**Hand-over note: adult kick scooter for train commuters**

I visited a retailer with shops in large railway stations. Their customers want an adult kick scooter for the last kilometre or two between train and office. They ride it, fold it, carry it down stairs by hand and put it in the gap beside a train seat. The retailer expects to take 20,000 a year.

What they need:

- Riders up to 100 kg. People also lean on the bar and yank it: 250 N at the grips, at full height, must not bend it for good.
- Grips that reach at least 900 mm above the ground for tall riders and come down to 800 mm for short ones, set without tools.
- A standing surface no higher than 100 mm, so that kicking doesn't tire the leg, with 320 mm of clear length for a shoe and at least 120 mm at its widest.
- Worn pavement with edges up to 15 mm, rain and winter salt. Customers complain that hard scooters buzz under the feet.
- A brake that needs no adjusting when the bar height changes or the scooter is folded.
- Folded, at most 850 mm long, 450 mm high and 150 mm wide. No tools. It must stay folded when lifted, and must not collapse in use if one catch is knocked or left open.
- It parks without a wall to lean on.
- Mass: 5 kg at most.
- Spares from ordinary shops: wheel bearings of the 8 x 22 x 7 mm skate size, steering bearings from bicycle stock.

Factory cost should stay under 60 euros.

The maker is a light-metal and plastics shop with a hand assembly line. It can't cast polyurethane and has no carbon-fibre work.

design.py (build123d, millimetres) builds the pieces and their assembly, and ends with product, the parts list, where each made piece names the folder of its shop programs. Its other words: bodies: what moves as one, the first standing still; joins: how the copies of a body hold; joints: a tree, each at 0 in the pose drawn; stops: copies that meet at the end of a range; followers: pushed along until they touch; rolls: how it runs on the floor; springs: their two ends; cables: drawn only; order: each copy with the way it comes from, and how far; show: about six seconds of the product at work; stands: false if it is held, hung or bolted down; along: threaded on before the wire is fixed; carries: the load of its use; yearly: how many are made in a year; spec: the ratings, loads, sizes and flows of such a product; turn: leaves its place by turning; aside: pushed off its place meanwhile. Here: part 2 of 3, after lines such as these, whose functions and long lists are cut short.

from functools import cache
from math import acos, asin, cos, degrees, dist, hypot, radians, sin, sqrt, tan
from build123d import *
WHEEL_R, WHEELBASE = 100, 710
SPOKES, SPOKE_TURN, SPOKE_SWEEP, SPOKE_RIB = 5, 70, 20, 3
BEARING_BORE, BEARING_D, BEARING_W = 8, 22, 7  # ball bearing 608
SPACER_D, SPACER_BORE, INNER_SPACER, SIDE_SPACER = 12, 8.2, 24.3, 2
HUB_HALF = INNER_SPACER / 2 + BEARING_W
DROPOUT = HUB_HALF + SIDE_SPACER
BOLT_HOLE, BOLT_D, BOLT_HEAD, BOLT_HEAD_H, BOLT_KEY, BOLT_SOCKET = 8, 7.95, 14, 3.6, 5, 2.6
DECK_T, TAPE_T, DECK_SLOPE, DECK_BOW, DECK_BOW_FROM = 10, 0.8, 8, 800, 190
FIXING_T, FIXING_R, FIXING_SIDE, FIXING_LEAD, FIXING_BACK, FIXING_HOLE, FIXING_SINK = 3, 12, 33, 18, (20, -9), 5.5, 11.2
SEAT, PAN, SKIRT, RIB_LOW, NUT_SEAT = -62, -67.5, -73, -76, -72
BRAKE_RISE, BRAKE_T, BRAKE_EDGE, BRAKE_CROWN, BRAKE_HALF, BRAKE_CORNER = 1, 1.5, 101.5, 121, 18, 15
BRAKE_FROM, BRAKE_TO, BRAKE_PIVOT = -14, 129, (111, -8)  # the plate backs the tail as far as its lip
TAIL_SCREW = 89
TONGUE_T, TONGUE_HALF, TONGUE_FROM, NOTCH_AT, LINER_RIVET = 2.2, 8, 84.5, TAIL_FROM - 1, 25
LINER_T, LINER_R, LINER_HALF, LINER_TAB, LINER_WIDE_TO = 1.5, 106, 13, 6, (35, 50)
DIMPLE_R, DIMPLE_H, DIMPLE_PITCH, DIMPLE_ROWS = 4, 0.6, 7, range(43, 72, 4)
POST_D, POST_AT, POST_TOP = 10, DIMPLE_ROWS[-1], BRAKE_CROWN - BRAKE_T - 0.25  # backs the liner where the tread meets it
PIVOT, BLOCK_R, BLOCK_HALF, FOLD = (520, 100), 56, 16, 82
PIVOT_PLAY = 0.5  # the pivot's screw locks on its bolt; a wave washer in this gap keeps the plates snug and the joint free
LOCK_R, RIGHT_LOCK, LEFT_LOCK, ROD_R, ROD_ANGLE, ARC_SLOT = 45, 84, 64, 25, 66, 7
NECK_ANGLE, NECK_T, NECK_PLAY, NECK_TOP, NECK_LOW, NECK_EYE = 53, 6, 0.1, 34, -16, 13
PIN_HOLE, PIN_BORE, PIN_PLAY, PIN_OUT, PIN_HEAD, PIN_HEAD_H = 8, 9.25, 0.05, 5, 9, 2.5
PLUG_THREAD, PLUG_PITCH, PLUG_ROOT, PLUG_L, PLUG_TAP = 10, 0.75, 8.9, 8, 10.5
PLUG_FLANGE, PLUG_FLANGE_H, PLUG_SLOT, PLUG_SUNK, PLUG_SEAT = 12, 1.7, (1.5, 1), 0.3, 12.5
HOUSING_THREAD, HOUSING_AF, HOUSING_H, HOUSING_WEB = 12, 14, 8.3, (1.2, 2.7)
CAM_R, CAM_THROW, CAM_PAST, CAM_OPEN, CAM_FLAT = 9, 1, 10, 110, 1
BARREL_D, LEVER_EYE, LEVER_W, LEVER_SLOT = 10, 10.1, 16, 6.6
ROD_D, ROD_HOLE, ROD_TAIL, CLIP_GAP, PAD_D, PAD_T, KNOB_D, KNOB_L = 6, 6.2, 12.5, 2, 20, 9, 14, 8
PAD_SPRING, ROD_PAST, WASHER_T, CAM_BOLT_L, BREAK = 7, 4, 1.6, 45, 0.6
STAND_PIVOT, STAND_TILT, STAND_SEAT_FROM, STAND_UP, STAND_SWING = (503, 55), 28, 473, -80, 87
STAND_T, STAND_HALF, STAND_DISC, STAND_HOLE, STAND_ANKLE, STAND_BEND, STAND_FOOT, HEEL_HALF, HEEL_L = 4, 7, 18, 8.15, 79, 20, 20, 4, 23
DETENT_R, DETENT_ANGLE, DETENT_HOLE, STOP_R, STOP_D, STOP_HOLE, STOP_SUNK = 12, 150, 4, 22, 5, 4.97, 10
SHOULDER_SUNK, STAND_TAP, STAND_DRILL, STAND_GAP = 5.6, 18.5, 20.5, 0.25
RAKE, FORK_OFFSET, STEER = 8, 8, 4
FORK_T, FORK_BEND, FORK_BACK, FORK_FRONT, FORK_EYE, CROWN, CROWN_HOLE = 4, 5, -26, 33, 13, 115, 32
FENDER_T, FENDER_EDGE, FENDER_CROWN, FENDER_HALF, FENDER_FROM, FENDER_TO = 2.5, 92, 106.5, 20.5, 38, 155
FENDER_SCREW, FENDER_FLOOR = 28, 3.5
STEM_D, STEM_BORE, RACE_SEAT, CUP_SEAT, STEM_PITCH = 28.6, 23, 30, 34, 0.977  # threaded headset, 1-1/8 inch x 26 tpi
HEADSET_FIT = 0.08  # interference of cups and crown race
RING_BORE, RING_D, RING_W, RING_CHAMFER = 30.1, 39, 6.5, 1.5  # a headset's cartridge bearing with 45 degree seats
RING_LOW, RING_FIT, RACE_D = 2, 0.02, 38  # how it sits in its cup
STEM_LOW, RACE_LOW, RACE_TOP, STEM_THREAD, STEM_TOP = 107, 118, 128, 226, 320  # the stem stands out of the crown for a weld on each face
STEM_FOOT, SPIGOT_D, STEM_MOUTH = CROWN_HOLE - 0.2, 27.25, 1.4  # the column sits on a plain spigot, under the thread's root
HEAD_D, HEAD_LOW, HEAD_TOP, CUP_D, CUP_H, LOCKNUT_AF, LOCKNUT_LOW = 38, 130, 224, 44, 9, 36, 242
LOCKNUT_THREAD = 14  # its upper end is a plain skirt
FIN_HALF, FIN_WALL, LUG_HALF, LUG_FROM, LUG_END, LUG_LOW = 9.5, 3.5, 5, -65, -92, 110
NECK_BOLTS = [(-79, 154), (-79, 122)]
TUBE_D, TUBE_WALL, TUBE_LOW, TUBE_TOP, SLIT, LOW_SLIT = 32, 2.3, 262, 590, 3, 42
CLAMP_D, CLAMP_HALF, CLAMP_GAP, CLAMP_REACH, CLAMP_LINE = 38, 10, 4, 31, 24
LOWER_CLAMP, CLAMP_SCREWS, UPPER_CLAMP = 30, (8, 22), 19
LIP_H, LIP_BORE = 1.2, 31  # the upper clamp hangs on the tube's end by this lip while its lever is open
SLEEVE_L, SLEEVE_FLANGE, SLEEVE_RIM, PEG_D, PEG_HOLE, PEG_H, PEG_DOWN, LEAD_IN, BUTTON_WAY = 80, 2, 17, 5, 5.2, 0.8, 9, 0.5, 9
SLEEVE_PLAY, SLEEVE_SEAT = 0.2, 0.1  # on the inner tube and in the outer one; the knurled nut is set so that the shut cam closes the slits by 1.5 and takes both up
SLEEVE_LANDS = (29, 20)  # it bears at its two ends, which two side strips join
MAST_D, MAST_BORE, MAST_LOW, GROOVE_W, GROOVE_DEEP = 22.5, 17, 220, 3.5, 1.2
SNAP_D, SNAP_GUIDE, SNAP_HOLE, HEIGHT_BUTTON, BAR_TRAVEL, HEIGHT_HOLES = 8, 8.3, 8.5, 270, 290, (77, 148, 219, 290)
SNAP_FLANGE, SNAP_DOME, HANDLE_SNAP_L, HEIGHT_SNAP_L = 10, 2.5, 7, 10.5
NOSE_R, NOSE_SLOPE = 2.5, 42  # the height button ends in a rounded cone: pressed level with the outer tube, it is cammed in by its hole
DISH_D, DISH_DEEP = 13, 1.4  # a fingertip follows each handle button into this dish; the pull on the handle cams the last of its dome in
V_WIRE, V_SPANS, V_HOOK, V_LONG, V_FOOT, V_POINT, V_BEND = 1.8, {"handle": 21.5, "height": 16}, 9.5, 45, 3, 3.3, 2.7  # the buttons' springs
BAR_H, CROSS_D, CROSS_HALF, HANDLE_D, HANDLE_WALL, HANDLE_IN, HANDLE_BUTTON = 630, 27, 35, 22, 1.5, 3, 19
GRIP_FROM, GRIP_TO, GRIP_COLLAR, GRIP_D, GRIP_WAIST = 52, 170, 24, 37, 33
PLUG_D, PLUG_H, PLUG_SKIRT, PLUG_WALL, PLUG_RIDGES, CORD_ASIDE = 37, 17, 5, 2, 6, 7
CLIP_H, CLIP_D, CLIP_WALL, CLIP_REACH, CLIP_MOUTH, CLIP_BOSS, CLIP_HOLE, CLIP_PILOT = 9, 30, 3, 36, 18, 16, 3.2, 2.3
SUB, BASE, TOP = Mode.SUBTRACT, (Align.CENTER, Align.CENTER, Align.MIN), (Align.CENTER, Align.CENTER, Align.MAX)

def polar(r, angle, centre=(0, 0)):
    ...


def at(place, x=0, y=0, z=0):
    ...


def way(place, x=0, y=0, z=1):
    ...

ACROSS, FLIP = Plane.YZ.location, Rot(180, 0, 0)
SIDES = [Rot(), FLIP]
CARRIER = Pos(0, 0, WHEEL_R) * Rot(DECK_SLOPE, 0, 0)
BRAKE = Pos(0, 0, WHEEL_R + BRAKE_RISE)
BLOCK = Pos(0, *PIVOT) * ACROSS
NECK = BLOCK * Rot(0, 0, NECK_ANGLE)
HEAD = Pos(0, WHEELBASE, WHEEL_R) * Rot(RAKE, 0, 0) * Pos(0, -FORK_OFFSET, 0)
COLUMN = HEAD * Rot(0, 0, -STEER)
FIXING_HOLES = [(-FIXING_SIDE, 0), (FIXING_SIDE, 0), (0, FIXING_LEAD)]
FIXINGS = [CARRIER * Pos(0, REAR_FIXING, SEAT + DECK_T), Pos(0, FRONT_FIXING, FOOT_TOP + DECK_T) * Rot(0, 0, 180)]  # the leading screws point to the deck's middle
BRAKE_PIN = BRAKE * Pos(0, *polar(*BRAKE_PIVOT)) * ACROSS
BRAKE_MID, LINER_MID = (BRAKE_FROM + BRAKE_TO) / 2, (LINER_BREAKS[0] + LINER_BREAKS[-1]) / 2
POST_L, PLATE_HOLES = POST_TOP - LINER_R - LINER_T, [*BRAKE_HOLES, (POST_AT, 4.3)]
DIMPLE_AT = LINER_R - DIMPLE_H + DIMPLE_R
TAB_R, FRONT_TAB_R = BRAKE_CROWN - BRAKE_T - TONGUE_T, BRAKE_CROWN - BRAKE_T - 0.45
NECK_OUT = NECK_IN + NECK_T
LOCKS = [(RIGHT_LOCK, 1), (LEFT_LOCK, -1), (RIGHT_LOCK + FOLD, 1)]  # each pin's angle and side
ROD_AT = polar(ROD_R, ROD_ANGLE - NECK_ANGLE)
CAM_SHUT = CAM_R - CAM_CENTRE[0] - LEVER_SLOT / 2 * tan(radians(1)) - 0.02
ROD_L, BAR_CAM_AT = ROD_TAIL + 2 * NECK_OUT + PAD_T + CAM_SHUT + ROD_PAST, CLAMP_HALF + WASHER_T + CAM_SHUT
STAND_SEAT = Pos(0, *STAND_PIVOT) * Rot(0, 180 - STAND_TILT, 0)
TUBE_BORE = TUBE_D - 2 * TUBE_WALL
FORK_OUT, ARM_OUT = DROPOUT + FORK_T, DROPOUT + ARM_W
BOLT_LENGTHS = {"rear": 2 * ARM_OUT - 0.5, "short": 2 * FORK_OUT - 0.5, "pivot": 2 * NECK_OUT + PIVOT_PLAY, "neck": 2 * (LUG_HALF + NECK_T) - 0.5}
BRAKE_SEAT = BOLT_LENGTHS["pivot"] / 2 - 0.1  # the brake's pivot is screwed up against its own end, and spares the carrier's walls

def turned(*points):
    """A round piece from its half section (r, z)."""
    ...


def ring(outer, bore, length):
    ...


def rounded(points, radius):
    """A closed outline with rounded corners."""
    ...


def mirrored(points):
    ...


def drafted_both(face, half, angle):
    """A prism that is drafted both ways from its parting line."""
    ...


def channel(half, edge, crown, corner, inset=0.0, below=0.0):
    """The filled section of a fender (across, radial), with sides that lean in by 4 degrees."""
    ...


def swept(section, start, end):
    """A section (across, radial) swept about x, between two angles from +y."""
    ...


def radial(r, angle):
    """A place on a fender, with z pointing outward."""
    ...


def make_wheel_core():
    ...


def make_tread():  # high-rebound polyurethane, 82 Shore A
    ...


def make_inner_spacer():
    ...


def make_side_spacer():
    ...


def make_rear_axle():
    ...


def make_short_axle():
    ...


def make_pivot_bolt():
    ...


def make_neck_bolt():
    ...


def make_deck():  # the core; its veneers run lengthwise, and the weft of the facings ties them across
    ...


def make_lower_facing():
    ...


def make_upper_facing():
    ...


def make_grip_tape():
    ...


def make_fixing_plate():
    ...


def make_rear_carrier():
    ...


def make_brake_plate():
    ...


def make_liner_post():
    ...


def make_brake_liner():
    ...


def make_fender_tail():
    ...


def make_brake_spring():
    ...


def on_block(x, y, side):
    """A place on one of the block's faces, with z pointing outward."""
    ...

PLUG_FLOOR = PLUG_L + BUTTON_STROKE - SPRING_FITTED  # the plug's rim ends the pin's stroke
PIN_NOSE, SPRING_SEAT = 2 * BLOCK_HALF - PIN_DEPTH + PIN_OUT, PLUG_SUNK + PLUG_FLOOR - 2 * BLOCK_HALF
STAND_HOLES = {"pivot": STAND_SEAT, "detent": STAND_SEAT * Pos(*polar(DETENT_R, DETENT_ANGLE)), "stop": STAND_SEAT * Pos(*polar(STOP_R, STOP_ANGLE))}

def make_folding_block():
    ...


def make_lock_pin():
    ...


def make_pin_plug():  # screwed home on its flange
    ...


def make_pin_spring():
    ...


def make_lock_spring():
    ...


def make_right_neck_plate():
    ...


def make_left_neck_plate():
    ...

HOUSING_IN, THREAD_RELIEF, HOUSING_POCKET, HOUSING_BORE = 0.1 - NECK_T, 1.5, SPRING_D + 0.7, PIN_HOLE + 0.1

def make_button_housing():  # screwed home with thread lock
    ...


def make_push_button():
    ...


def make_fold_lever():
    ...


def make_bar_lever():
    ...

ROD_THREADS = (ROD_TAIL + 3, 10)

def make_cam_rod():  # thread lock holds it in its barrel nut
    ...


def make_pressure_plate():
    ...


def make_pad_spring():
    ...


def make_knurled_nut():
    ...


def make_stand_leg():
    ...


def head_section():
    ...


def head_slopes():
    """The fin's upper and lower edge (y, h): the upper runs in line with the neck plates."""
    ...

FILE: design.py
def make_head_tube():
    upper, lower = head_slopes()
    with BuildPart() as tube:
        with BuildSketch(Plane.XY.offset(LUG_LOW)):
            add(head_section())
        extrude(amount=HEAD_TOP - LUG_LOW)
        with BuildSketch(Plane.YZ):
            add(rounded([(LUG_END, LUG_LOW), *lower, (HEAD_D, HEAD_LOW), (HEAD_D, HEAD_TOP), *upper[::-1]], [0, 0, 8, 0, 0, 0, 0]))
        extrude(amount=HEAD_D, both=True, mode=Mode.INTERSECT)
        Hole((CUP_SEAT - HEADSET_FIT) / 2, HEAD_TOP)
        with Locations(*[Pos(0, *p) * ACROSS for p in NECK_BOLTS]):
            Hole(BOLT_HOLE / 2, HEAD_D)
    return tube.part


LEG_TOP = CROWN - FORK_T - FORK_BEND - 4

def leg_outline(top):
    """One leg of the fork (y, h), up to top."""
    with BuildSketch() as leg:
        with BuildLine():
            eye = CenterArc((FORK_OFFSET, 0), FORK_EYE, 190, 163)
            Polyline(eye @ 1, (FORK_FRONT, LEG_TOP), (FORK_FRONT, top), (FORK_BACK, top), (FORK_BACK, LEG_TOP), eye @ 0)
        make_face()
    return leg.face()


def make_fork_yoke():
    with BuildPart() as yoke:
        with BuildSketch(Plane.XZ):
            add(rounded(mirrored([(FORK_OUT, -20), (FORK_OUT, CROWN)]), [0, FORK_BEND + FORK_T, FORK_BEND + FORK_T, 0]))
            add(rounded(mirrored([(DROPOUT, -21), (DROPOUT, CROWN - FORK_T)]), [0, FORK_BEND, FORK_BEND, 0]), mode=SUB)
        extrude(amount=50, both=True)
        extrude(ACROSS * leg_outline(CROWN + 1), 30, both=True, mode=Mode.INTERSECT)
        with Locations((0, 0, CROWN)):
            Hole(CROWN_HOLE / 2, FORK_T + 1)
            with Locations((0, FENDER_SCREW)):
                Hole(2, FORK_T + 1)  # M4
        with Locations(Pos(0, FORK_OFFSET, 0) * ACROSS):
            Hole(BOLT_HOLE / 2, 30)
    return yoke.part


STEM_SECTION = [(d / 2, h) for d, h in ((STEM_FOOT, STEM_LOW), (STEM_FOOT, RACE_LOW), (RACE_SEAT + HEADSET_FIT, RACE_LOW), (RACE_SEAT + HEADSET_FIT, RACE_TOP), (STEM_D, RACE_TOP + 2),
                                        (STEM_D, TUBE_LOW - 2), (SPIGOT_D, TUBE_LOW), (SPIGOT_D, STEM_TOP - 0.4), (SPIGOT_D - 0.8, STEM_TOP))]


def make_fork_stem():  # its mouth leads in the inner tube, and presses the height button home
    return turned((STEM_BORE / 2, STEM_LOW), *STEM_SECTION, (STEM_BORE / 2 + STEM_MOUTH, STEM_TOP), (STEM_BORE / 2, STEM_TOP - STEM_MOUTH))


def fender_section(inset=0.0, below=0.0):
    return channel(FENDER_HALF, FENDER_EDGE, FENDER_CROWN, 13, inset, below)


FENDER_BOSS = Pos(0, FENDER_SCREW - FORK_OFFSET, CROWN - FORK_T)


def make_front_fender():
    with BuildPart() as fender:
        add(swept(fender_section(), FENDER_FROM, FENDER_TO))
        with Locations(FENDER_BOSS):
            Cone(7, 6.6, 12, align=TOP)
            Cylinder(2.25, 10, mode=SUB)
            with Locations((0, 0, -FENDER_FLOOR)):
                Cone(4.7, 4.3, 12, align=TOP, mode=SUB)
        add(swept(fender_section(FENDER_T, 1), FENDER_FROM - 1, FENDER_TO + 1), mode=SUB)
    return fender.part


# Bar
def make_outer_tube():
    with BuildPart() as tube:
        with Locations((0, 0, TUBE_LOW)):
            add(ring(TUBE_D, TUBE_BORE, TUBE_TOP - LIP_H - TUBE_LOW))
        with BuildSketch(Plane.XZ):  # front: height holes and the upper slit
            with Locations(*[(0, HEIGHT_BUTTON + h) for h in HEIGHT_HOLES]):
                Circle(SNAP_HOLE / 2)
            with Locations((0, TUBE_TOP)):
                Rectangle(SLIT, 2 * (TUBE_TOP - HEIGHT_BUTTON - BAR_TRAVEL))
        extrude(amount=-TUBE_D, mode=SUB)
        with BuildSketch(Plane.XZ):
            with Locations((0, TUBE_LOW)):
                SlotCenterToCenter(2 * LOW_SLIT, SLIT, rotation=90)
            with Locations((0, TUBE_TOP - PEG_DOWN)):
                Circle(PEG_HOLE / 2)
        extrude(amount=TUBE_D, mode=SUB)
    return tube.part


def clamp_section(bore=TUBE_D):
    """The extrusion of a clamp, before it is slit."""
    with BuildSketch() as section:
        Circle(CLAMP_D / 2)
        Rectangle(2 * CLAMP_HALF, CLAMP_REACH, align=(Align.CENTER, Align.MIN))
        fillet(section.vertices().filter_by(lambda v: v.Y > 1), 0.5)
        Circle(bore / 2, mode=SUB)
    return section.face()


def slit_clamp(section, high):
    with BuildPart() as clamp:
        extrude(section, high)
        Box(CLAMP_GAP, CLAMP_REACH, high, align=(Align.CENTER, Align.MIN, Align.MIN), mode=SUB)
    return clamp.part


def make_lower_clamp():
    with BuildPart() as clamp:
        add(slit_clamp(clamp_section(), LOWER_CLAMP))
        with Locations(*[Pos(0, CLAMP_LINE, h) * ACROSS for h in CLAMP_SCREWS]):
            Cylinder(2.75, CLAMP_HALF, align=BASE, mode=SUB)
            Cylinder(2.5, CLAMP_HALF, align=TOP, mode=SUB)  # M5
    return clamp.part


def make_upper_clamp():
    with BuildPart() as clamp:
        add(slit_clamp(clamp_section(LIP_BORE), UPPER_CLAMP))
        Cylinder(TUBE_D / 2, UPPER_CLAMP - LIP_H, align=BASE, mode=SUB)
        with Locations(Pos(0, CLAMP_LINE, UPPER_CLAMP / 2) * ACROSS):
            Hole(ROD_HOLE / 2, CLAMP_HALF)
    return clamp.part


WINDOW_TOP = HEIGHT_BUTTON + BAR_TRAVEL + SNAP_D / 2 - TUBE_TOP


def sleeve_core():
    with BuildPart() as core:
        with BuildSketch(Plane.XY.offset(-SLEEVE_L - 20)):
            Circle((MAST_D + SLEEVE_PLAY) / 2)
            with Locations((0, -MAST_D / 2)):  # the rib that keeps the bar square
                Rectangle(GROOVE_W - 0.3, 2 * GROOVE_DEEP - 0.3, mode=SUB)
        extrude(amount=SLEEVE_L + SLEEVE_FLANGE + 20)
        with Locations((0, 0, SLEEVE_FLANGE)):
            Cone(MAST_D / 2 - 3 * LEAD_IN, MAST_D / 2 + LEAD_IN, SLEEVE_FLANGE, align=TOP)
    return core.part

def sleeve_window():
    """The opening between the lands, from front to back."""
    with BuildSketch(Plane.XZ) as window, Locations((0, -SLEEVE_LANDS[0])):
        Rectangle(MAST_D + 0.8, SLEEVE_L - sum(SLEEVE_LANDS), align=(Align.CENTER, Align.MAX))
    return drafted_both(window.sketch.face(), TUBE_D, -1)


def make_guide_sleeve():
    r, ramp = (TUBE_BORE - SLEEVE_SEAT) / 2, -PEG_DOWN - PEG_D / 2 - 0.2
    with BuildPart() as sleeve:
        with BuildSketch(Plane.XZ), Locations((0, -PEG_DOWN)):
            Circle(PEG_D / 2)
        extrude(amount=TUBE_BORE)
        add(turned((0, ramp), (r, ramp), (r + PEG_H, ramp + PEG_D / 2), (r + PEG_H, 0), (0, 0)), mode=Mode.INTERSECT)
        add(turned((0, -SLEEVE_L), (r - LEAD_IN, -SLEEVE_L), (r, 2 * LEAD_IN - SLEEVE_L), (r, 0), (r + 0.5, 0), (SLEEVE_RIM, 0.15), (SLEEVE_RIM, SLEEVE_FLANGE), (0, SLEEVE_FLANGE)))
        add([sleeve_core(), sleeve_window()], mode=SUB)
        with BuildSketch(Plane.XZ):
            Rectangle(SLIT, 2 * SLEEVE_L)
            with Locations((0, WINDOW_TOP - SLEEVE_L / 2)):  # its end stops the height button
                SlotOverall(SLEEVE_L + 0.2, BUTTON_WAY, rotation=90)
        extrude(amount=-TUBE_D, mode=SUB)
    return sleeve.part


def mast_section():
    with BuildSketch() as section:
        Circle(MAST_D / 2)
        with Locations((0, -MAST_D / 2)):
            Rectangle(GROOVE_W, 2 * GROOVE_DEEP, mode=SUB)
        fillet(section.vertices().filter_by(lambda v: v.Y < -1), 0.4)
        Circle(MAST_BORE / 2, mode=SUB)
    return section.face()


CLIP_LOW = TUBE_TOP + SLEEVE_FLANGE
MAST_TOP = BAR_H - 9


def make_inner_tube():
    with BuildPart() as tube:
        with BuildSketch(Plane.XY.offset(MAST_LOW)):
            add(mast_section())
        extrude(amount=MAST_TOP - MAST_LOW)
        with Locations(Pos(0, 0, BAR_H) * ACROSS):
            Hole(CROSS_D / 2, MAST_D)
        with BuildSketch(Plane.XZ), Locations((0, HEIGHT_BUTTON)):
            Circle(SNAP_GUIDE / 2)
        extrude(amount=-MAST_D, mode=SUB)
        with BuildSketch(Plane.XZ), Locations((0, CLIP_LOW + CLIP_H / 2)):
            Circle(CLIP_PILOT / 2)
        extrude(amount=MAST_D, mode=SUB)
    return tube.part


CROSS_BORE = HANDLE_D + 0.2


def make_cross_sleeve():
    with BuildPart() as sleeve:
        with Locations((0, 0, -CROSS_HALF)):
            add(ring(CROSS_D, CROSS_BORE, 2 * CROSS_HALF))
        with Locations(*[Pos(-CROSS_D / 2, 0, z) * Rot(0, -90, 0) for z in (-HANDLE_BUTTON, HANDLE_BUTTON)]):
            CounterBoreHole(SNAP_HOLE / 2, DISH_D / 2, DISH_DEEP, CROSS_D / 2)
    return sleeve.part

def make_handle_tube():
    with BuildPart() as tube:
        with Locations((0, 0, HANDLE_IN)):
            add(ring(HANDLE_D, HANDLE_BORE, GRIP_TO - HANDLE_IN))
        with BuildSketch(Plane.YZ), Locations((0, HANDLE_BUTTON)):
            Circle(SNAP_GUIDE / 2)
        extrude(amount=-HANDLE_D, mode=SUB)
    return tube.part


GRIP_BORE = HANDLE_D - 0.6


def make_grip():
    r, w, length = GRIP_D / 2, GRIP_WAIST / 2, GRIP_TO - GRIP_FROM
    with BuildPart() as grip:
        with BuildSketch(Plane.XZ):
            with BuildLine():
                barrel = ThreePointArc((w, GRIP_COLLAR), (r, length / 2), (w, length - GRIP_COLLAR))
                FilletPolyline((GRIP_BORE / 2, 0), (r, 0), (r, GRIP_COLLAR - 2), barrel @ 0, radius=[3, 2])
                FilletPolyline(barrel @ 1, (r + 0.5, length - GRIP_COLLAR + 2), (r + 0.5, length), (GRIP_BORE / 2, length), radius=[2, 1.5])
                Line((GRIP_BORE / 2, length), (GRIP_BORE / 2, 0))
            make_face()
        revolve(axis=Axis.Z)
    return grip.part


PLUG_SPIGOT, PLUG_DEEP, WELL_R, WELL_FLOOR = HANDLE_D / 2 - HANDLE_WALL + 0.4, 12, 3.5, 8  # the cord's knot lies in the well


def make_end_plug():
    r, step, inner = PLUG_D / 2, (PLUG_H - PLUG_SKIRT) / PLUG_RIDGES, PLUG_SPIGOT - PLUG_WALL
    dome = [(r * sqrt(1 - (z / (PLUG_H + 1.5)) ** 2), z) for z in (PLUG_SKIRT + k * step for k in range(PLUG_RIDGES + 1))]
    ridges = [p for a, z in dome[:-1] for p in ((a, z), (a - 0.5, z))]
    well = [(WELL_R + 0.2, PLUG_H), (WELL_R, WELL_FLOOR), (1.7, WELL_FLOOR), (1.7, WELL_FLOOR - 1.5), (WELL_R + 1.5, WELL_FLOOR - 1.5), (WELL_R + 1.8, PLUG_H - 2.5)]
    spigot = [(inner - 0.5, PLUG_H - 2.5), (inner, -PLUG_DEEP), (PLUG_SPIGOT - 0.5, -PLUG_DEEP), (PLUG_SPIGOT - 0.1, 1 - PLUG_DEEP), (PLUG_SPIGOT, 0)]
    hollow = [(PLUG_SPIGOT + 0.6, 0), (PLUG_SPIGOT + 0.8, 11.5), (12.8, 9), (r - 2.9, 4.5), (r - 2.3, 0)]
    return turned((r, 0), (r - 0.02, 1), *ridges, dome[-1], *well, *spigot, *hollow)


def clip_blank():
    jaw = HANDLE_D / 2 - 0.2
    with BuildSketch() as plan:
        Circle(CLIP_D / 2)
        Rectangle(2 * CLIP_REACH, 4)
        Rectangle(8, CLIP_BOSS, align=(Align.CENTER, Align.MAX))
        with Locations((-CLIP_REACH, 0), (CLIP_REACH, 0)):
            Circle(jaw + CLIP_WALL)
    with BuildSketch() as mouth:
        Circle(jaw)
        Rectangle(20, CLIP_MOUTH, align=(Align.MIN, Align.CENTER))
    with BuildPart() as clip:
        extrude(plan.face(), CLIP_H / 2, both=True, taper=1)
        add(drafted_both(Face(Wire.make_circle(MAST_D / 2 + 0.02)), CLIP_H, -0.5), mode=SUB)
        with PolarLocations(CLIP_REACH, 2):
            add(drafted_both(mouth.face(), CLIP_H, -1), mode=SUB)
    return clip.part


def make_handle_clip():
    with BuildPart() as clip:
        add(clip_blank())
        with BuildSketch(Plane.XZ):
            Circle(CLIP_HOLE / 2)
        extrude(amount=CLIP_BOSS + 1, mode=SUB)
    return clip.part


# Snap buttons: a flange keeps each in its tube, and the hooked leg of a V spring sits in its bore
HANDLE_BORE = HANDLE_D - 2 * HANDLE_WALL
HANDLE_SEAT, HEIGHT_SEAT = (sqrt(bore ** 2 - SNAP_FLANGE ** 2) / 2 for bore in (HANDLE_BORE, MAST_BORE))
HEIGHT_PRESSED = STEM_BORE / 2 - HEIGHT_SNAP_L
NOSE_TIP = polar(NOSE_R, NOSE_SLOPE - 90, (0, NOSE_R))  # radius and depth at which the round tip meets the cone
NOSE_RIM = (SNAP_D / 2, NOSE_TIP[1] + (SNAP_D / 2 - NOSE_TIP[0]) * tan(radians(NOSE_SLOPE)))
SNAP_SIZES = {"handle": (HANDLE_SNAP_L, V_SPANS["handle"] - HANDLE_BORE / 2 - HANDLE_SEAT, [(SNAP_D / 2, SNAP_DOME)]),
              "height": (HEIGHT_SNAP_L, V_SPANS["height"] - MAST_BORE / 2 - HEIGHT_PRESSED, [NOSE_TIP, NOSE_RIM])}


def snap_button(length, floor, nose):
    r, bore, flank = SNAP_D / 2, V_WIRE / 2 + 0.1, [(x, length - depth) for x, depth in nose]
    with BuildPart() as button:
        with BuildSketch(Plane.XZ):
            with BuildLine():
                dome = TangentArc((0, length), flank[0], tangent=(1, 0))
                Polyline(*flank, (r, 0), (SNAP_FLANGE / 2, 0), (SNAP_FLANGE / 2, -1), (bore, -1), (bore, floor), (0, floor), dome @ 0)
            make_face()
        revolve(axis=Axis.Z)
    return button.part


def make_handle_button():
    return snap_button(*SNAP_SIZES["handle"])


def make_height_button():
    return snap_button(*SNAP_SIZES["height"])


def v_points(kind):
    top, foot = V_SPANS[kind] - V_HOOK, V_WIRE / 2 + 0.04
    return [(0, 0, V_SPANS[kind]), (0, 0, top), (-V_LONG, 0, V_POINT + 2 * V_BEND + 1), (-V_LONG, 0, V_POINT), (-V_FOOT, 0, foot), (V_FOOT, 0, foot)]


def v_spring(kind):  # it stands on the tube's far wall
    with BuildPart() as spring:
        with BuildLine() as wire:
            FilletPolyline(*v_points(kind), radius=V_BEND)
        with BuildSketch(Plane.XY.offset(V_SPANS[kind])):
            Circle(V_WIRE / 2)
        sweep(path=wire.wire())
    return spring.part


def make_button_spring():
    return v_spring("handle")


def make_height_spring():
    return v_spring("height")


# Bought parts
def socket(part, af, top, depth):
    with BuildPart() as screw:
        add(part)
        with BuildSketch(Plane.XY.offset(top)):
            RegularPolygon(af / 2, 6, major_radius=False)
        extrude(amount=-depth, mode=SUB)
    return screw.part


def shank(d, length):
    return [(0, -length), (d / 2 - 0.55, -length), (d / 2, 0.55 - length)]


def dome_head(d, length, head, high, flat):
    with BuildPart() as screw:
        with BuildSketch(Plane.XZ):
            with BuildLine():
                RadiusArc((head / 2, 0.15 * high), (flat, high), -0.6 * head)
                Polyline((flat, high), (0, high), *shank(d, length), (d / 2, 0), (head / 2, 0), (head / 2, 0.15 * high))
            make_face()
        revolve(axis=Axis.Z)
    return screw.part


def button_screw(d, length):
    head, high, key = {4: (7.6, 2.2, 2.5), 5: (9.5, 2.75, 3), 6: (10.5, 3.3, 4)}[d]
    return socket(dome_head(d, length, head, high, 0.6 * key), key, high, 0.6 * high)


def make_axle_screw():  # ISO 7380-2
    with BuildPart() as screw:
        add(button_screw(6, 10))
        Cylinder(13.6 / 2, 1.2, align=BASE)
    return screw.part


def deck_screw(length):
    return socket(turned(*shank(5, length), (2.5, -3.1), (5.6, 0), (0, 0)), 3, 0, 2)


def hexagon_nut(af, bore, high):
    with BuildPart() as nut:
        add(turned((bore / 2, 0), (af / 2, 0), (0.58 * af, 0.05 * af), (0.58 * af, high - 0.05 * af), (af / 2, high), (bore / 2, high)))
        with BuildSketch():
            RegularPolygon(af / 2, 6, major_radius=False, rotation=30)
        extrude(amount=high, mode=Mode.INTERSECT)
    return nut.part


def make_lock_nut():
    with BuildPart() as nut:
        add(hexagon_nut(8, 5, 4.7))
        add(turned((2.5, 4.7), (3.75, 4.7), (3.2, 6.2), (2.5, 6.2)))
    return nut.part


def make_cam_bolt():  # thread lock holds it in its barrel nut
    return turned(*shank(ROD_D, CAM_BOLT_L), (ROD_D / 2, 0), (0, 0))


def make_rivet(grip):
    return turned((0, 2.4), (2.2, 1.7), (3.5, 0), (2, 0), (2, -grip), (3.5, -grip), (2.2, -grip - 1.7), (0, -grip - 2.4))


def make_e_clip():
    with BuildPart() as clip:
        add(ring(9, 4, 0.7))
        Box(6, 3.4, 2, align=(Align.MIN, Align.CENTER, Align.CENTER), mode=SUB)
    return clip.part


def make_barrel_nut():
    with BuildPart() as barrel:
        Cylinder(BARREL_D / 2, LEVER_W, align=TOP)
        chamfer(barrel.edges().filter_by(GeomType.CIRCLE), 0.5)
        with Locations((0, 0, -LEVER_W / 2)):
            Cylinder(ROD_D / 2, 2 * BARREL_D, rotation=(0, 90, 0), mode=SUB)
        Box(2 * BARREL_D, 1.5, 3, mode=SUB)
    return barrel.part


def make_plunger_body():
    with BuildPart() as body:
        add(turned((0, -16), (3.4, -16), (4, -15.4), (4, -0.6), (3.4, 0), (2.22, 0), (2.22, -0.3), (2.3, -0.3), (2.3, -10), (0, -10)))
        with Locations((0, 0, -16), (0, 0, 0.5)):
            Box(10, 1.2, 3, mode=SUB)
    return body.part


def make_plunger_ball():
    with BuildPart() as ball, Locations((0, 0, -0.75)):
        Sphere(2.25)
    return ball.part


RING_TOP, RING_MID = RING_LOW + RING_W, (RING_BORE + RING_D) / 4
RING_SEAT = RING_TOP - RING_CHAMFER


def make_headset_cup():
    r, s, bore = CUP_D / 2, CUP_SEAT / 2, (RING_D - RING_FIT) / 2
    return turned((15.4, -10), (s - 0.5, -10), (s, -9), (s, 0), (19, 0), (r, 4), (r, CUP_H - 1), (r - 1, CUP_H),
                  (bore, CUP_H), (bore, RING_LOW + RING_CHAMFER), (bore - RING_CHAMFER - 0.5, RING_LOW - 0.5), (15.4, RING_LOW - 0.5))


def make_headset_outer_ring():
    r, s = RING_D / 2, RING_MID + 0.1
    return turned((s, RING_LOW), (r - RING_CHAMFER, RING_LOW), (r, RING_LOW + RING_CHAMFER), (r, RING_TOP), (s, RING_TOP))


def make_headset_inner_ring():
    r, s = RING_MID - 0.1, RING_BORE / 2
    return turned((s, RING_LOW), (r, RING_LOW), (r, RING_TOP), (s + RING_CHAMFER, RING_TOP), (s, RING_SEAT))


def headset_race(bore, high, waist):
    """Its cone centres the stem in a bearing's inner ring."""
    r, s = RACE_D / 2, RING_BORE / 2
    return turned((bore / 2, RING_SEAT), (s, RING_SEAT), (s + CUP_H - RING_SEAT, CUP_H), (r, CUP_H), (r, CUP_H + 1), (waist / 2, CUP_H + 2.5), (waist / 2, high), (bore / 2, high))


# Places
HUBS = [Pos(0, 0, WHEEL_R) * ACROSS, COLUMN * Pos(0, FORK_OFFSET, 0) * ACROSS]
BOLTS = [(HUBS[0], ARM_OUT, ARM_OUT), (HUBS[1], FORK_OUT, FORK_OUT), (BRAKE_PIN, BRAKE_SEAT, BOLT_LENGTHS["pivot"] - BRAKE_SEAT), (BLOCK, NECK_OUT, NECK_OUT + PIVOT_PLAY),
         *[(HEAD * Pos(0, *p) * ACROSS, LUG_HALF + NECK_T, LUG_HALF + NECK_T) for p in NECK_BOLTS]]
BOLT_HEADS = [place * Pos(0, 0, right) for place, right, _ in BOLTS]
PINS = [BLOCK * on_block(*polar(LOCK_R, angle), side) for angle, side in LOCKS]
HOUSINGS = [pin * Pos(0, 0, NECK_OUT - BLOCK_HALF) for pin in PINS[:2]]
ROD = NECK * Pos(*ROD_AT)
FOLD_CAM = ROD * Pos(0, 0, NECK_OUT + PAD_T + CAM_SHUT) * Plane(origin=(0, 0, 0), x_dir=(0, 0, 1), z_dir=(0, 1, 0)).location
BAR_ROD = COLUMN * Pos(0, CLAMP_LINE, TUBE_TOP - UPPER_CLAMP / 2) * ACROSS
BAR_CAM = COLUMN * Pos(BAR_CAM_AT, CLAMP_LINE, TUBE_TOP - UPPER_CLAMP / 2)
STAND = STAND_SEAT * Pos(0, 0, STAND_GAP + STAND_T) * Rot(0, 0, STAND_UP)
PLUNGER = STAND_HOLES["detent"]
BALL_IN = sqrt(2.25 ** 2 - (DETENT_HOLE / 2) ** 2) - STAND_GAP
CUPS = [HEAD * Pos(0, 0, HEAD_LOW) * FLIP, HEAD * Pos(0, 0, HEAD_TOP)]
LOW_CLAMP = COLUMN * Pos(0, 0, TUBE_LOW) * Rot(0, 0, 180)
HANDLES = [COLUMN * Pos(0, 0, BAR_H) * ACROSS * side for side in SIDES]
HANDLE_SNAPS = [handle * Plane(origin=(0, 0, HANDLE_BUTTON), x_dir=(0, 0, -1), z_dir=(-1, 0, 0)).location for handle in HANDLES]
HEIGHT_SNAP = COLUMN * Plane(origin=(0, 0, HEIGHT_BUTTON), x_dir=(0, 0, -1), z_dir=(0, 1, 0)).location
V_SPRINGS = [*[place * Pos(0, 0, -HANDLE_BORE / 2) for place in HANDLE_SNAPS], HEIGHT_SNAP * Pos(0, 0, -MAST_BORE / 2)]
CLIP = COLUMN * Pos(0, 0, CLIP_LOW + CLIP_H / 2)

if __name__ == "__main__":
    core, tread, grip, handle, plug = make_wheel_core(), make_tread(), make_grip(), make_handle_tube(), make_end_plug()
    pivot_bolt, neck_bolt, plate, housing, button = make_pivot_bolt(), make_neck_bolt(), make_fixing_plate(), make_button_housing(), make_push_button()
    pin, spring, knob, barrel, cup, nut = make_lock_pin(), make_lock_spring(), make_knurled_nut(), make_barrel_nut(), make_headset_cup(), make_lock_nut()
    tail_screw = socket(turned(*shank(5, 12), (2.5, 0), (4.25, 0), (4.25, 4.5), (3.85, 5), (0, 5)), 4, 5, 2.75)
    shoulder_screw = socket(turned(*shank(6, 11), (3, -2.6), (2.3, -2.6), (2.3, 0), (4, 0), (4, 10), (6.5, 10), (6.5, 15.5), (0, 15.5)), 4, 15.5, 3.3)
    assembly = Compound(children=[
        make_deck(),  # Deck-1
        make_lower_facing(),  # Lower facing-1
        make_upper_facing(),  # Upper facing-1
        make_grip_tape(),  # Grip tape-1
        *[place * plate for place in FIXINGS],  # Fixing plate
        *[FIXINGS[0] * Pos(*p, FIXING_T) * deck_screw(30) for p in FIXING_HOLES],  # Deck screw
        *[FIXINGS[1] * Pos(*p, FIXING_T) * deck_screw(25) for p in FIXING_HOLES],  # Foot screw, thread lock
        *[FIXINGS[0] * Pos(*p, NUT_SEAT - SEAT - DECK_T) * FLIP * nut for p in FIXING_HOLES],  # Lock nut
        CARRIER * make_rear_carrier(),  # Rear carrier-1
        *[hub * Rot(0, 0, SPOKE_TURN) * core for hub in HUBS],  # Wheel core
        *[hub * Rot(0, 0, SPOKE_TURN) * tread for hub in HUBS],  # Tread
        *[hub * side * Pos(0, 0, INNER_SPACER / 2) * ring(BEARING_D, 13, BEARING_W) for hub in HUBS for side in SIDES],  # Bearing outer ring
        *[hub * side * Pos(0, 0, INNER_SPACER / 2) * ring(12.5, BEARING_BORE, BEARING_W) for hub in HUBS for side in SIDES],  # Bearing inner ring
        *[hub * Pos(0, 0, -INNER_SPACER / 2) * make_inner_spacer() for hub in HUBS],  # Inner spacer
        *[hub * side * Pos(0, 0, HUB_HALF) * make_side_spacer() for hub in HUBS for side in SIDES],  # Side spacer
        BOLT_HEADS[0] * make_rear_axle(),  # Rear axle-1
        BOLT_HEADS[1] * make_short_axle(),  # Short axle-1
        BOLT_HEADS[3] * pivot_bolt,  # Pivot bolt-1

        BLOCK * FLIP * Pos(0, 0, NECK_OUT) * ring(16, 8.4, PIVOT_PLAY),  # Wave washer-1
        BOLT_HEADS[2] * pivot_bolt,  # Pivot bolt-2
        *[place * neck_bolt for place in BOLT_HEADS[4:]],  # Neck bolt
        *[place * FLIP * Pos(0, 0, left) * make_axle_screw() for place, _, left in BOLTS],  # Axle screw, thread lock
        BRAKE * Rot(BRAKE_MID - 90, 0, 0) * Part(make_brake_plate().solids()),  # Brake plate-1
        BRAKE * Rot(LINER_MID - 90, 0, 0) * make_brake_liner(),  # Brake liner-1
        BRAKE * radial(POST_TOP - POST_L, POST_AT) * make_liner_post(),  # Liner post-1
        BRAKE * make_fender_tail(),  # Fender tail-1
        BRAKE * radial(BRAKE_CROWN, TAIL_SCREW) * tail_screw,  # Tail screw-1
        BRAKE * radial(TAB_R - LINER_T - 0.05, TAIL_SCREW) * FLIP * nut,  # Lock nut-4
        BRAKE * radial(BRAKE_CROWN, LINER_RIVET) * make_rivet(BRAKE_CROWN - FRONT_TAB_R + LINER_T),  # Liner rivet-1
        BRAKE_PIN * make_brake_spring(),  # Brake spring-1
        BLOCK * make_folding_block(),  # Folding block-1
        *[place * Pos(0, 0, PIN_OUT) * pin for place in PINS],  # Lock pin
        *[place * Pos(0, 0, SPRING_SEAT) * make_pin_spring() for place in PINS],  # Pin spring
        *[place * Pos(0, 0, SPRING_SEAT - PLUG_FLOOR) * make_pin_plug() for place in PINS],  # Pin plug, thread lock
        NECK * make_right_neck_plate(),  # Right neck plate-1

        NECK * make_left_neck_plate(),  # Left neck plate-1
        *[place * housing for place in HOUSINGS],  # Button housing
        *[place * Pos(0, 0, HOUSING_WEB[1]) * spring for place in HOUSINGS],  # Lock spring
        HOUSINGS[0] * Pos(0, 0, HOUSING_WEB[0]) * button,  # Right button-1
        HOUSINGS[1] * Pos(0, 0, HOUSING_WEB[0]) * button,  # Left button-1
        *[place * Pos(0, 0, HOUSING_WEB[0]) * FLIP * button_screw(4, 8) for place in HOUSINGS],  # Small screw, thread lock
        ROD * Pos(0, 0, -NECK_OUT - ROD_TAIL) * make_cam_rod(),  # Cam rod-1
        ROD * Pos(0, 0, NECK_OUT) * make_pressure_plate(),  # Pressure plate-1
        ROD * Pos(0, 0, NECK_OUT) * make_pad_spring(),  # Pad spring-1
        ROD * Pos(0, 0, -NECK_OUT - KNOB_L) * knob,  # Knurled nut-1
        ROD * Pos(0, 0, -NECK_OUT - KNOB_L - CLIP_GAP - 0.72) * make_e_clip(),  # E-clip-1
        FOLD_CAM * make_fold_lever(),  # Fold lever-1
        *[place * Pos(0, 0, LEVER_W / 2) * barrel for place in (FOLD_CAM, BAR_CAM)],  # Barrel nut
        STAND * make_stand_leg(),  # Stand leg-1
        STAND_SEAT * Pos(0, 0, -SHOULDER_SUNK) * shoulder_screw,  # Stand screw, thread lock-1
        STAND_HOLES["stop"] * Pos(0, 0, -STOP_SUNK) * turned(*shank(STOP_D, 0), (2.5, 13.5), (2, 14), (0, 14)),  # Stop pin-1
        PLUNGER * make_plunger_body(),  # Ball plunger body, thread lock-1
        PLUNGER * Pos(0, 0, 0.75 - BALL_IN) * make_plunger_ball(),  # Ball plunger ball-1
        HEAD * make_head_tube(),  # Head tube-1
        CUPS[0] * cup,  # Lower cup-1
        CUPS[0] * headset_race(RACE_SEAT, HEAD_LOW - RACE_LOW, 36),  # Crown race-1
        CUPS[1] * cup,  # Upper cup-1
        *[place * make_headset_outer_ring() for place in CUPS],  # Headset outer ring
        *[place * make_headset_inner_ring() for place in CUPS],  # Headset inner ring
        CUPS[1] * headset_race(STEM_D, LOCKNUT_LOW - HEAD_TOP, 35),  # Adjusting race-1
        COLUMN * Pos(0, 0, LOCKNUT_LOW) * Rot(0, 0, 20) * hexagon_nut(LOCKNUT_AF, STEM_D, TUBE_LOW - LOCKNUT_LOW),  # Headset locknut-1
        COLUMN * make_fork_yoke(),  # Fork yoke-1
        COLUMN * make_fork_stem(),  # Fork stem-1
        COLUMN * Pos(0, FORK_OFFSET, 0) * make_front_fender(),  # Front fender-1
        COLUMN * Pos(0, FENDER_SCREW, CROWN - FORK_T - FENDER_FLOOR) * FLIP * button_screw(4, 8),  # Small screw, thread lock-3
        BRAKE * radial(BRAKE_CROWN, POST_AT) * button_screw(4, 8),  # Small screw, thread lock-4
        COLUMN * make_outer_tube(),  # Outer tube-1
        LOW_CLAMP * make_lower_clamp(),  # Lower clamp-1
        *[LOW_CLAMP * Pos(CLAMP_HALF, CLAMP_LINE, h) * ACROSS * button_screw(5, 20) for h in CLAMP_SCREWS],  # Clamp screw, thread lock
        COLUMN * Pos(0, 0, TUBE_TOP - UPPER_CLAMP) * make_upper_clamp(),  # Upper clamp-1
        BAR_ROD * Pos(0, 0, BAR_CAM_AT + ROD_PAST) * make_cam_bolt(),  # Cam bolt-1
        BAR_ROD * Pos(0, 0, -CLAMP_HALF - KNOB_L) * knob,  # Knurled nut-2
        BAR_ROD * Pos(0, 0, CLAMP_HALF) * ring(12, 6.4, WASHER_T),  # Cam washer-1
        BAR_CAM * make_bar_lever(),  # Bar lever-1
        COLUMN * Pos(0, 0, TUBE_TOP) * make_guide_sleeve(),  # Guide sleeve-1
        COLUMN * make_inner_tube(),  # Inner tube-1
        HEIGHT_SNAP * Pos(0, 0, HEIGHT_PRESSED) * make_height_button(),  # Height button-1
        HANDLES[0] * make_cross_sleeve(),  # Cross sleeve-1
        CLIP * make_handle_clip(),  # Handle clip-1
        CLIP * Pos(0, -CLIP_BOSS, 0) * Rot(90, 0, 0) * dome_head(2.9, 9.5, 5.5, 2.3, 1.8),  # Clip screw-1
        *[place * handle for place in HANDLES],  # Handle tube
        *[place * Pos(0, 0, HANDLE_SEAT) * make_handle_button() for place in HANDLE_SNAPS],  # Handle button
        *[place * make_button_spring() for place in V_SPRINGS[:2]],  # Button spring
        V_SPRINGS[2] * make_height_spring(),  # Height spring-1
        *[place * Pos(0, 0, GRIP_FROM) * grip for place in HANDLES],  # Grip
        *[place * Pos(0, 0, GRIP_TO) * plug for place in HANDLES],  # End plug
    ])


BLUE, ANODISED, BRIGHT, STEEL, BLACK = "#1d3f86 paint", "#1d3f86 anodised aluminium", "polished aluminium", "zinc steel", "black plastic"
ALLOY, BOLT_STEEL = "aluminium 6061-T6", "bolt steel 23MnB4"
STRONG_ALLOY, WELDED_ALLOY = "aluminium 7075-T6", "aluminium 7005-T6"


def made(folder, material, finish, **more):
    return {"folder": folder, "material": material, "finish": finish, **more}


def bought(name, material, finish, grams, **more):
    return {"bought": name, "material": material, "finish": finish, "grams": grams, **more}


def thread(male, d, pitch, start, end):
    return [{"male": male, "d": d, "pitch": pitch, "from": start, "to": end}]


def copies(name, *numbers):
    return [f"{name}-{n}" for n in numbers]


def joint(name, kind, on, place, axis, span=None, **more):
    return {"name": name, "type": kind, "on": on, "moves": name, "at": at(place), "axis": way(place, *axis), **({"range": span} if span else {}), **more}


def put(names, place=None, axis=(0, 0, 1), travel=40):
    return {"put": [names] if isinstance(names, str) else names, **({"from": way(place, *axis), "travel": travel} if place else {})}


def brake_travel():
    """How far the brake turns until its last dimple meets the tread."""
    pin, tip = polar(*BRAKE_PIVOT, (0, BRAKE_RISE)), polar(DIMPLE_AT, DIMPLE_ROWS[-1], (0, BRAKE_RISE))
    a, b = hypot(*pin), dist(pin, tip)
    return degrees(acos((a * a + b * b - hypot(*tip) ** 2) / (2 * a * b)) - acos((a * a + b * b - (WHEEL_R + DIMPLE_R) ** 2) / (2 * a * b)))


UP, DOWN, RIGHT, LEFT, AHEAD, BACK = (0, 0, 1), (0, 0, -1), (1, 0, 0), (-1, 0, 0), (0, 1, 0), (0, -1, 0)
SCREW, SMALL, PLUG = "Axle screw, thread lock", "Small screw, thread lock", "Pin plug, thread lock"
HEADSET, CARTRIDGE = "of a threaded headset 1-1/8 inch", f"sealed headset ball bearing {RING_BORE} x {RING_D} x {RING_W}, 45 degree seats"
PLUNGER_UNIT = "ball plunger M8 x 16, slotted at both ends, steel, 15 to 30 N"
PIN_NAMES = ["right pin", "left pin", "parking pin"]
CATCHES = {"right catch": "Handle button-1", "left catch": "Handle button-2", "height catch": "Height button-1"}
CATCH_STROKE = HANDLE_SEAT + HANDLE_SNAP_L - HANDLE_D / 2 + 0.4
UNLOCKED = {"fold lever": CAM_OPEN, "right button": PIN_OUT + NECK_PLAY / 2, "left button": PIN_OUT + NECK_PLAY / 2}


def wheel_steps(n):
    hub, rings = HUBS[n - 1], [[f"Bearing {r} ring-{k}" for r in ("outer", "inner")] for k in (2 * n - 1, 2 * n)]
    return {"group": f"wheel {n}", "steps": [put(f"Wheel core-{n}"), put(f"Tread-{n}", hub), put(rings[0], hub), put(f"Inner spacer-{n}", hub, DOWN), put(rings[1], hub, DOWN)]}


def bolt_steps(name, n, *washer):
    return [put(name, BOLTS[n - 1][0], UP, 70), *[put(copy, BOLTS[n - 1][0], DOWN, 20) for copy in (*washer, f"{SCREW}-{n}")]]


def plate_steps(side, n):
    place = HOUSINGS[n - 1]
    return [{"group": f"{side} button", "steps": [put(f"Button housing-{n}"), put(f"Lock spring-{n}", place), put(f"{side} button-1", place), put(f"{SMALL}-{n}", place, DOWN)]},
            {"group": f"{side} plate", "steps": [put(f"{side} neck plate-1"), put(f"@{side} button", place)]}, put(f"@{side} plate", place)]


def snap_steps(button, spring, place, sink, travel):
    return [{"put": [button], "path": [[v * sink for v in way(place, *DOWN)], [v * travel for v in way(place, *RIGHT)]]}, put(spring, place, RIGHT, travel + V_LONG)]


def handle_steps(n, bar, result):
    """A handle is built aside, and the bar is plugged over it while its button is pressed."""
    place, snap = HANDLES[n - 1], HANDLE_SNAPS[n - 1]
    return {"group": result, "steps": [put(f"Handle tube-{n}"), *snap_steps(f"Handle button-{n}", f"Button spring-{n}", snap, 7, 30), put(f"Grip-{n}", place, UP, 130), put(f"End plug-{n}", place),
                                       {**put(f"@{bar}", place, DOWN), "aside": {f"Handle button-{n}": [v * CATCH_STROKE for v in way(snap, *DOWN)]}}]}


def cord_points(body, place, heading):
    """The cord leaves its knot in the end plug and passes beside the button's spring."""
    side = heading * CORD_ASIDE
    return [[body, at(place, 0, y, z), way(place, 0, 0, heading)] for y, z in ((0, GRIP_TO + WELL_FLOOR), (side, HANDLE_BUTTON + V_LONG), (side, HANDLE_IN))]


product = {
    "name": "Folding kick scooter",
    "yearly": 20000,
    "pieces": {
        "Deck": made("deck", "ash", "ash"),
        **{name: bought("glass-epoxy laminate 0.8 mm, 80% of its fibres lengthwise, sanded for bonding, cut to size", "glass-fibre epoxy laminate", "#e6dcb4 plastic", 62) for name in ("Lower facing", "Upper facing")},
        "Grip tape": bought("self-adhesive grip tape 0.8 mm, silicon carbide grit 80, cut to size", "silicon carbide grit on PVC", "#77787a rubber", 28),
        "Fixing plate": made("fixing_plate", ALLOY, BRIGHT),
        "Rear carrier": made("rear_carrier", "aluminium A380", BLUE),
        "Wheel core": made("wheel_core", "PA6-GF30", BLACK),
        "Tread": made("tread", "TPU", BLACK),
        "Inner spacer": made("inner_spacer", ALLOY, "aluminium"),
        "Side spacer": made("side_spacer", ALLOY, "aluminium"),
        **{name: made(name.lower().replace(" ", "_"), BOLT_STEEL, "nickel") for name in ("Rear axle", "Short axle", "Pivot bolt", "Neck bolt")},
        "Brake plate": made("brake_plate", "structural steel S355", BLUE),
        "Brake liner": made("brake_liner", "stainless steel 304", "stainless steel"),
        "Liner post": made("liner_post", ALLOY, "aluminium", threads=thread(False, 4, 0.7, (0, 0, 0), (0, 0, POST_L))),
        "Fender tail": made("fender_tail", "PP", BLACK),
        "Brake spring": made("brake_spring", "stainless spring steel 301", "stainless steel"),
        "Folding block": made("folding_block", STRONG_ALLOY, ANODISED),
        "Lock pin": made("lock_pin", "stainless steel 420", "stainless steel"),
        "Pin spring": made("pin_spring", "stainless spring steel 301", "stainless steel"),
        "Lock spring": made("lock_spring", "stainless spring steel 301", "stainless steel"),
        PLUG: made("pin_plug", "free-cutting steel 11SMnPb30", STEEL, threads=thread(True, PLUG_THREAD, PLUG_PITCH, (0, 0, PLUG_FLANGE_H), (0, 0, PLUG_L))),
        "Right neck plate": made("right_neck_plate", ALLOY, ANODISED),
        "Left neck plate": made("left_neck_plate", ALLOY, ANODISED),
        "Button housing": made("button_housing", "free-cutting steel 11SMnPb30", STEEL, threads=thread(True, HOUSING_THREAD, 1, (0, 0, HOUSING_IN), (0, 0, 0))),
        "Right button": made("push_button", ALLOY, BRIGHT),
        "Left button": made("push_button", ALLOY, "#2cb8d0 anodised aluminium"),
        "Cam rod": made("cam_rod", "stainless steel 304", "stainless steel", threads=thread(True, ROD_D, 1, (0, 0, 0), (0, 0, ROD_THREADS[0]))),
        "Pressure plate": made("pressure_plate", ALLOY, BRIGHT),
        "Pad spring": made("pad_spring", "stainless spring steel 301", "stainless steel"),
        "Knurled nut": made("knurled_nut", ALLOY, BRIGHT, threads=thread(False, ROD_D, 1, (0, 0, 0), (0, 0, KNOB_L))),
        "Fold lever": made("fold_lever", "aluminium A380", BRIGHT),  # under a clear powder coat
        "Bar lever": made("bar_lever", "aluminium A380", BRIGHT),  # under a clear powder coat
        "Stand leg": made("stand_leg", "mild steel S235", STEEL),
        "Head tube": made("head_tube", ALLOY, ANODISED),
        "Fork yoke": made("fork_yoke", "structural steel S355", BLUE),
        "Fork stem": made("fork_stem", "structural steel S355", BLUE),
        "Front fender": made("front_fender", "PP", BLACK),
        "Outer tube": made("outer_tube", STRONG_ALLOY, "#1f5aa6 anodised aluminium"),
        "Lower clamp": made("lower_clamp", ALLOY, BRIGHT),
        "Upper clamp": made("upper_clamp", ALLOY, BRIGHT),
        "Guide sleeve": made("guide_sleeve", "acetal (POM)", BLACK),
        "Inner tube": made("inner_tube", WELDED_ALLOY, "#d3d5d8 anodised aluminium"),
        "Cross sleeve": made("cross_sleeve", WELDED_ALLOY, "#d3d5d8 anodised aluminium"),
        "Handle clip": made("handle_clip", "PA6", BLACK),
        "Handle tube": made("handle_tube", ALLOY, BRIGHT),
        "Handle button": made("handle_button", "brass C360", "brass"),
        "Height button": made("height_button", "brass C360", "brass"),
        "Button spring": made("button_spring", "stainless spring steel 301", "stainless steel", flexible=True),
        "Height spring": made("height_spring", "stainless spring steel 301", "stainless steel", flexible=True),
        "Grip": made("grip", "foam", "black rubber"),
        "End plug": made("end_plug", "TPE", BLACK),
        "Bearing outer ring": {"bought": "BEARING 608"},
        "Bearing inner ring": {"bought": "BEARING 608"},
        "Deck screw": {"bought": "ISO10642 M5x30", "finish": STEEL},
        "Foot screw, thread lock": {"bought": "ISO10642 M5x25", "finish": STEEL},
        "Lock nut": {"bought": "ISO7040 M5"},

        SCREW: bought("flanged button head screw M6 x 10, ISO 7380-2, stainless A2-70", "stainless steel 304", "stainless steel", 4, threads=thread(True, 6, 1, (0, 0, 0), (0, 0, -10))),
        SMALL: {"bought": "ISO7380 M4x8", "finish": STEEL},
        "Tail screw": {"bought": "ISO4762 M5x12", "finish": STEEL},
        "Clamp screw, thread lock": {"bought": "ISO7380 M5x20", "finish": STEEL},
        "Clip screw": {"bought": "TAPPING 2.9x9.5"},
        "Liner rivet": {"bought": "RIVET 4x3.5", "material": "stainless steel 304", "finish": "stainless steel"},
        "E-clip": {"bought": "DIN6799 4", "material": "stainless spring steel 301", "finish": "stainless steel"},
        "Stop pin": {"bought": "ISO2338 5x14"},
        "Cam bolt": {"bought": f"ROD M6x{CAM_BOLT_L}", "finish": STEEL},
        "Wave washer": {"bought": "DIN137 M8", "material": "stainless spring steel 301", "finish": "stainless steel"},
        "Cam washer": {"bought": "ISO7089 M6"},
        "Barrel nut": bought("cross dowel barrel nut M6, 10 x 16, slotted, steel", "mild steel S235", STEEL, 8, threads=thread(False, ROD_D, 1, (-5, 0, -8), (5, 0, -8))),
        "Stand screw, thread lock": bought("shoulder screw 8 x 10, M6, ISO 7379, stainless A2", "stainless steel 304", "stainless steel", 11, threads=thread(True, 6, 1, (0, 0, -2.6), (0, 0, -11))),
        "Ball plunger body, thread lock": bought(PLUNGER_UNIT, "mild steel", STEEL, 5, threads=thread(True, 8, 1.25, (0, 0, -16), (0, 0, 0))),
        "Ball plunger ball": bought(PLUNGER_UNIT, "hardened steel", "hardened steel", 0.4),
        "Lower cup": bought(f"lower cup {HEADSET}", "bearing steel", "black paint", 28),
        "Crown race": bought(f"crown race {HEADSET}", "bearing steel", "black paint", 12),
        "Upper cup": bought(f"upper cup {HEADSET}", "bearing steel", "black paint", 28),
        **{f"Headset {name} ring": bought(CARTRIDGE, "bearing steel", "hardened steel", 9) for name in ("outer", "inner")},
        "Adjusting race": bought(f"adjusting race {HEADSET}", "bearing steel", "black paint", 26, threads=thread(False, STEM_D, STEM_PITCH, (0, 0, RING_SEAT), (0, 0, LOCKNUT_LOW - HEAD_TOP))),
        "Headset locknut": bought("headset locknut 1-1/8 inch x 26 tpi, 36 across flats", "aluminium", "#98999b paint", 25, threads=thread(False, STEM_D, STEM_PITCH, (0, 0, 0), (0, 0, LOCKNUT_THREAD))),
    },

    "bodies": {
        "frame": ["Deck-1"],
        "rear wheel": ["Wheel core-1", "Tread-1", *copies("Bearing outer ring", 1, 2)],
        "brake": ["Brake plate-1", "Brake liner-1", "Liner post-1", f"{SMALL}-4", "Fender tail-1", "Tail screw-1", "Lock nut-4", "Liner rivet-1"],
        "stand": ["Stand leg-1"],
        "detent": ["Ball plunger ball-1"],
        **{name: [f"Lock pin-{n}"] for n, name in enumerate(PIN_NAMES, 1)},
        "neck": ["Right neck plate-1", "Left neck plate-1", "Head tube-1", "Lower cup-1", "Upper cup-1", *copies("Headset outer ring", 1, 2), "Pivot bolt-1", "Wave washer-1", *copies("Neck bolt", 1, 2),
                 *copies(SCREW, 4, 5, 6), *copies("Button housing", 1, 2), *copies("Lock spring", 1, 2), "Cam rod-1", "Pad spring-1", "Knurled nut-1", "E-clip-1", "Barrel nut-1"],
        "pad": ["Pressure plate-1"],
        "fold lever": ["Fold lever-1"],
        "right button": ["Right button-1", f"{SMALL}-1"],
        "left button": ["Left button-1", f"{SMALL}-2"],
        "steering": ["Fork yoke-1", "Fork stem-1", "Front fender-1", f"{SMALL}-3", "Crown race-1", *copies("Headset inner ring", 1, 2), "Adjusting race-1", "Headset locknut-1",
                     "Short axle-1", f"{SCREW}-2", *copies("Bearing inner ring", 3, 4),
                     "Inner spacer-2", *copies("Side spacer", 3, 4), "Outer tube-1", "Lower clamp-1", *copies("Clamp screw, thread lock", 1, 2), "Upper clamp-1", "Cam bolt-1", "Cam washer-1", "Knurled nut-2", "Barrel nut-2", "Guide sleeve-1"],
        "front wheel": ["Wheel core-2", "Tread-2", *copies("Bearing outer ring", 3, 4)],
        "bar lever": ["Bar lever-1"],
        "bar": ["Inner tube-1", "Cross sleeve-1", "Height spring-1", "Handle clip-1", "Clip screw-1"],
        **{name: [copy] for name, copy in CATCHES.items()},
        **{name: [f"{piece}-{n}" for piece in ("Handle tube", "Button spring", "Grip", "End plug")] for n, name in enumerate(("right handle", "left handle"), 1)},
    },
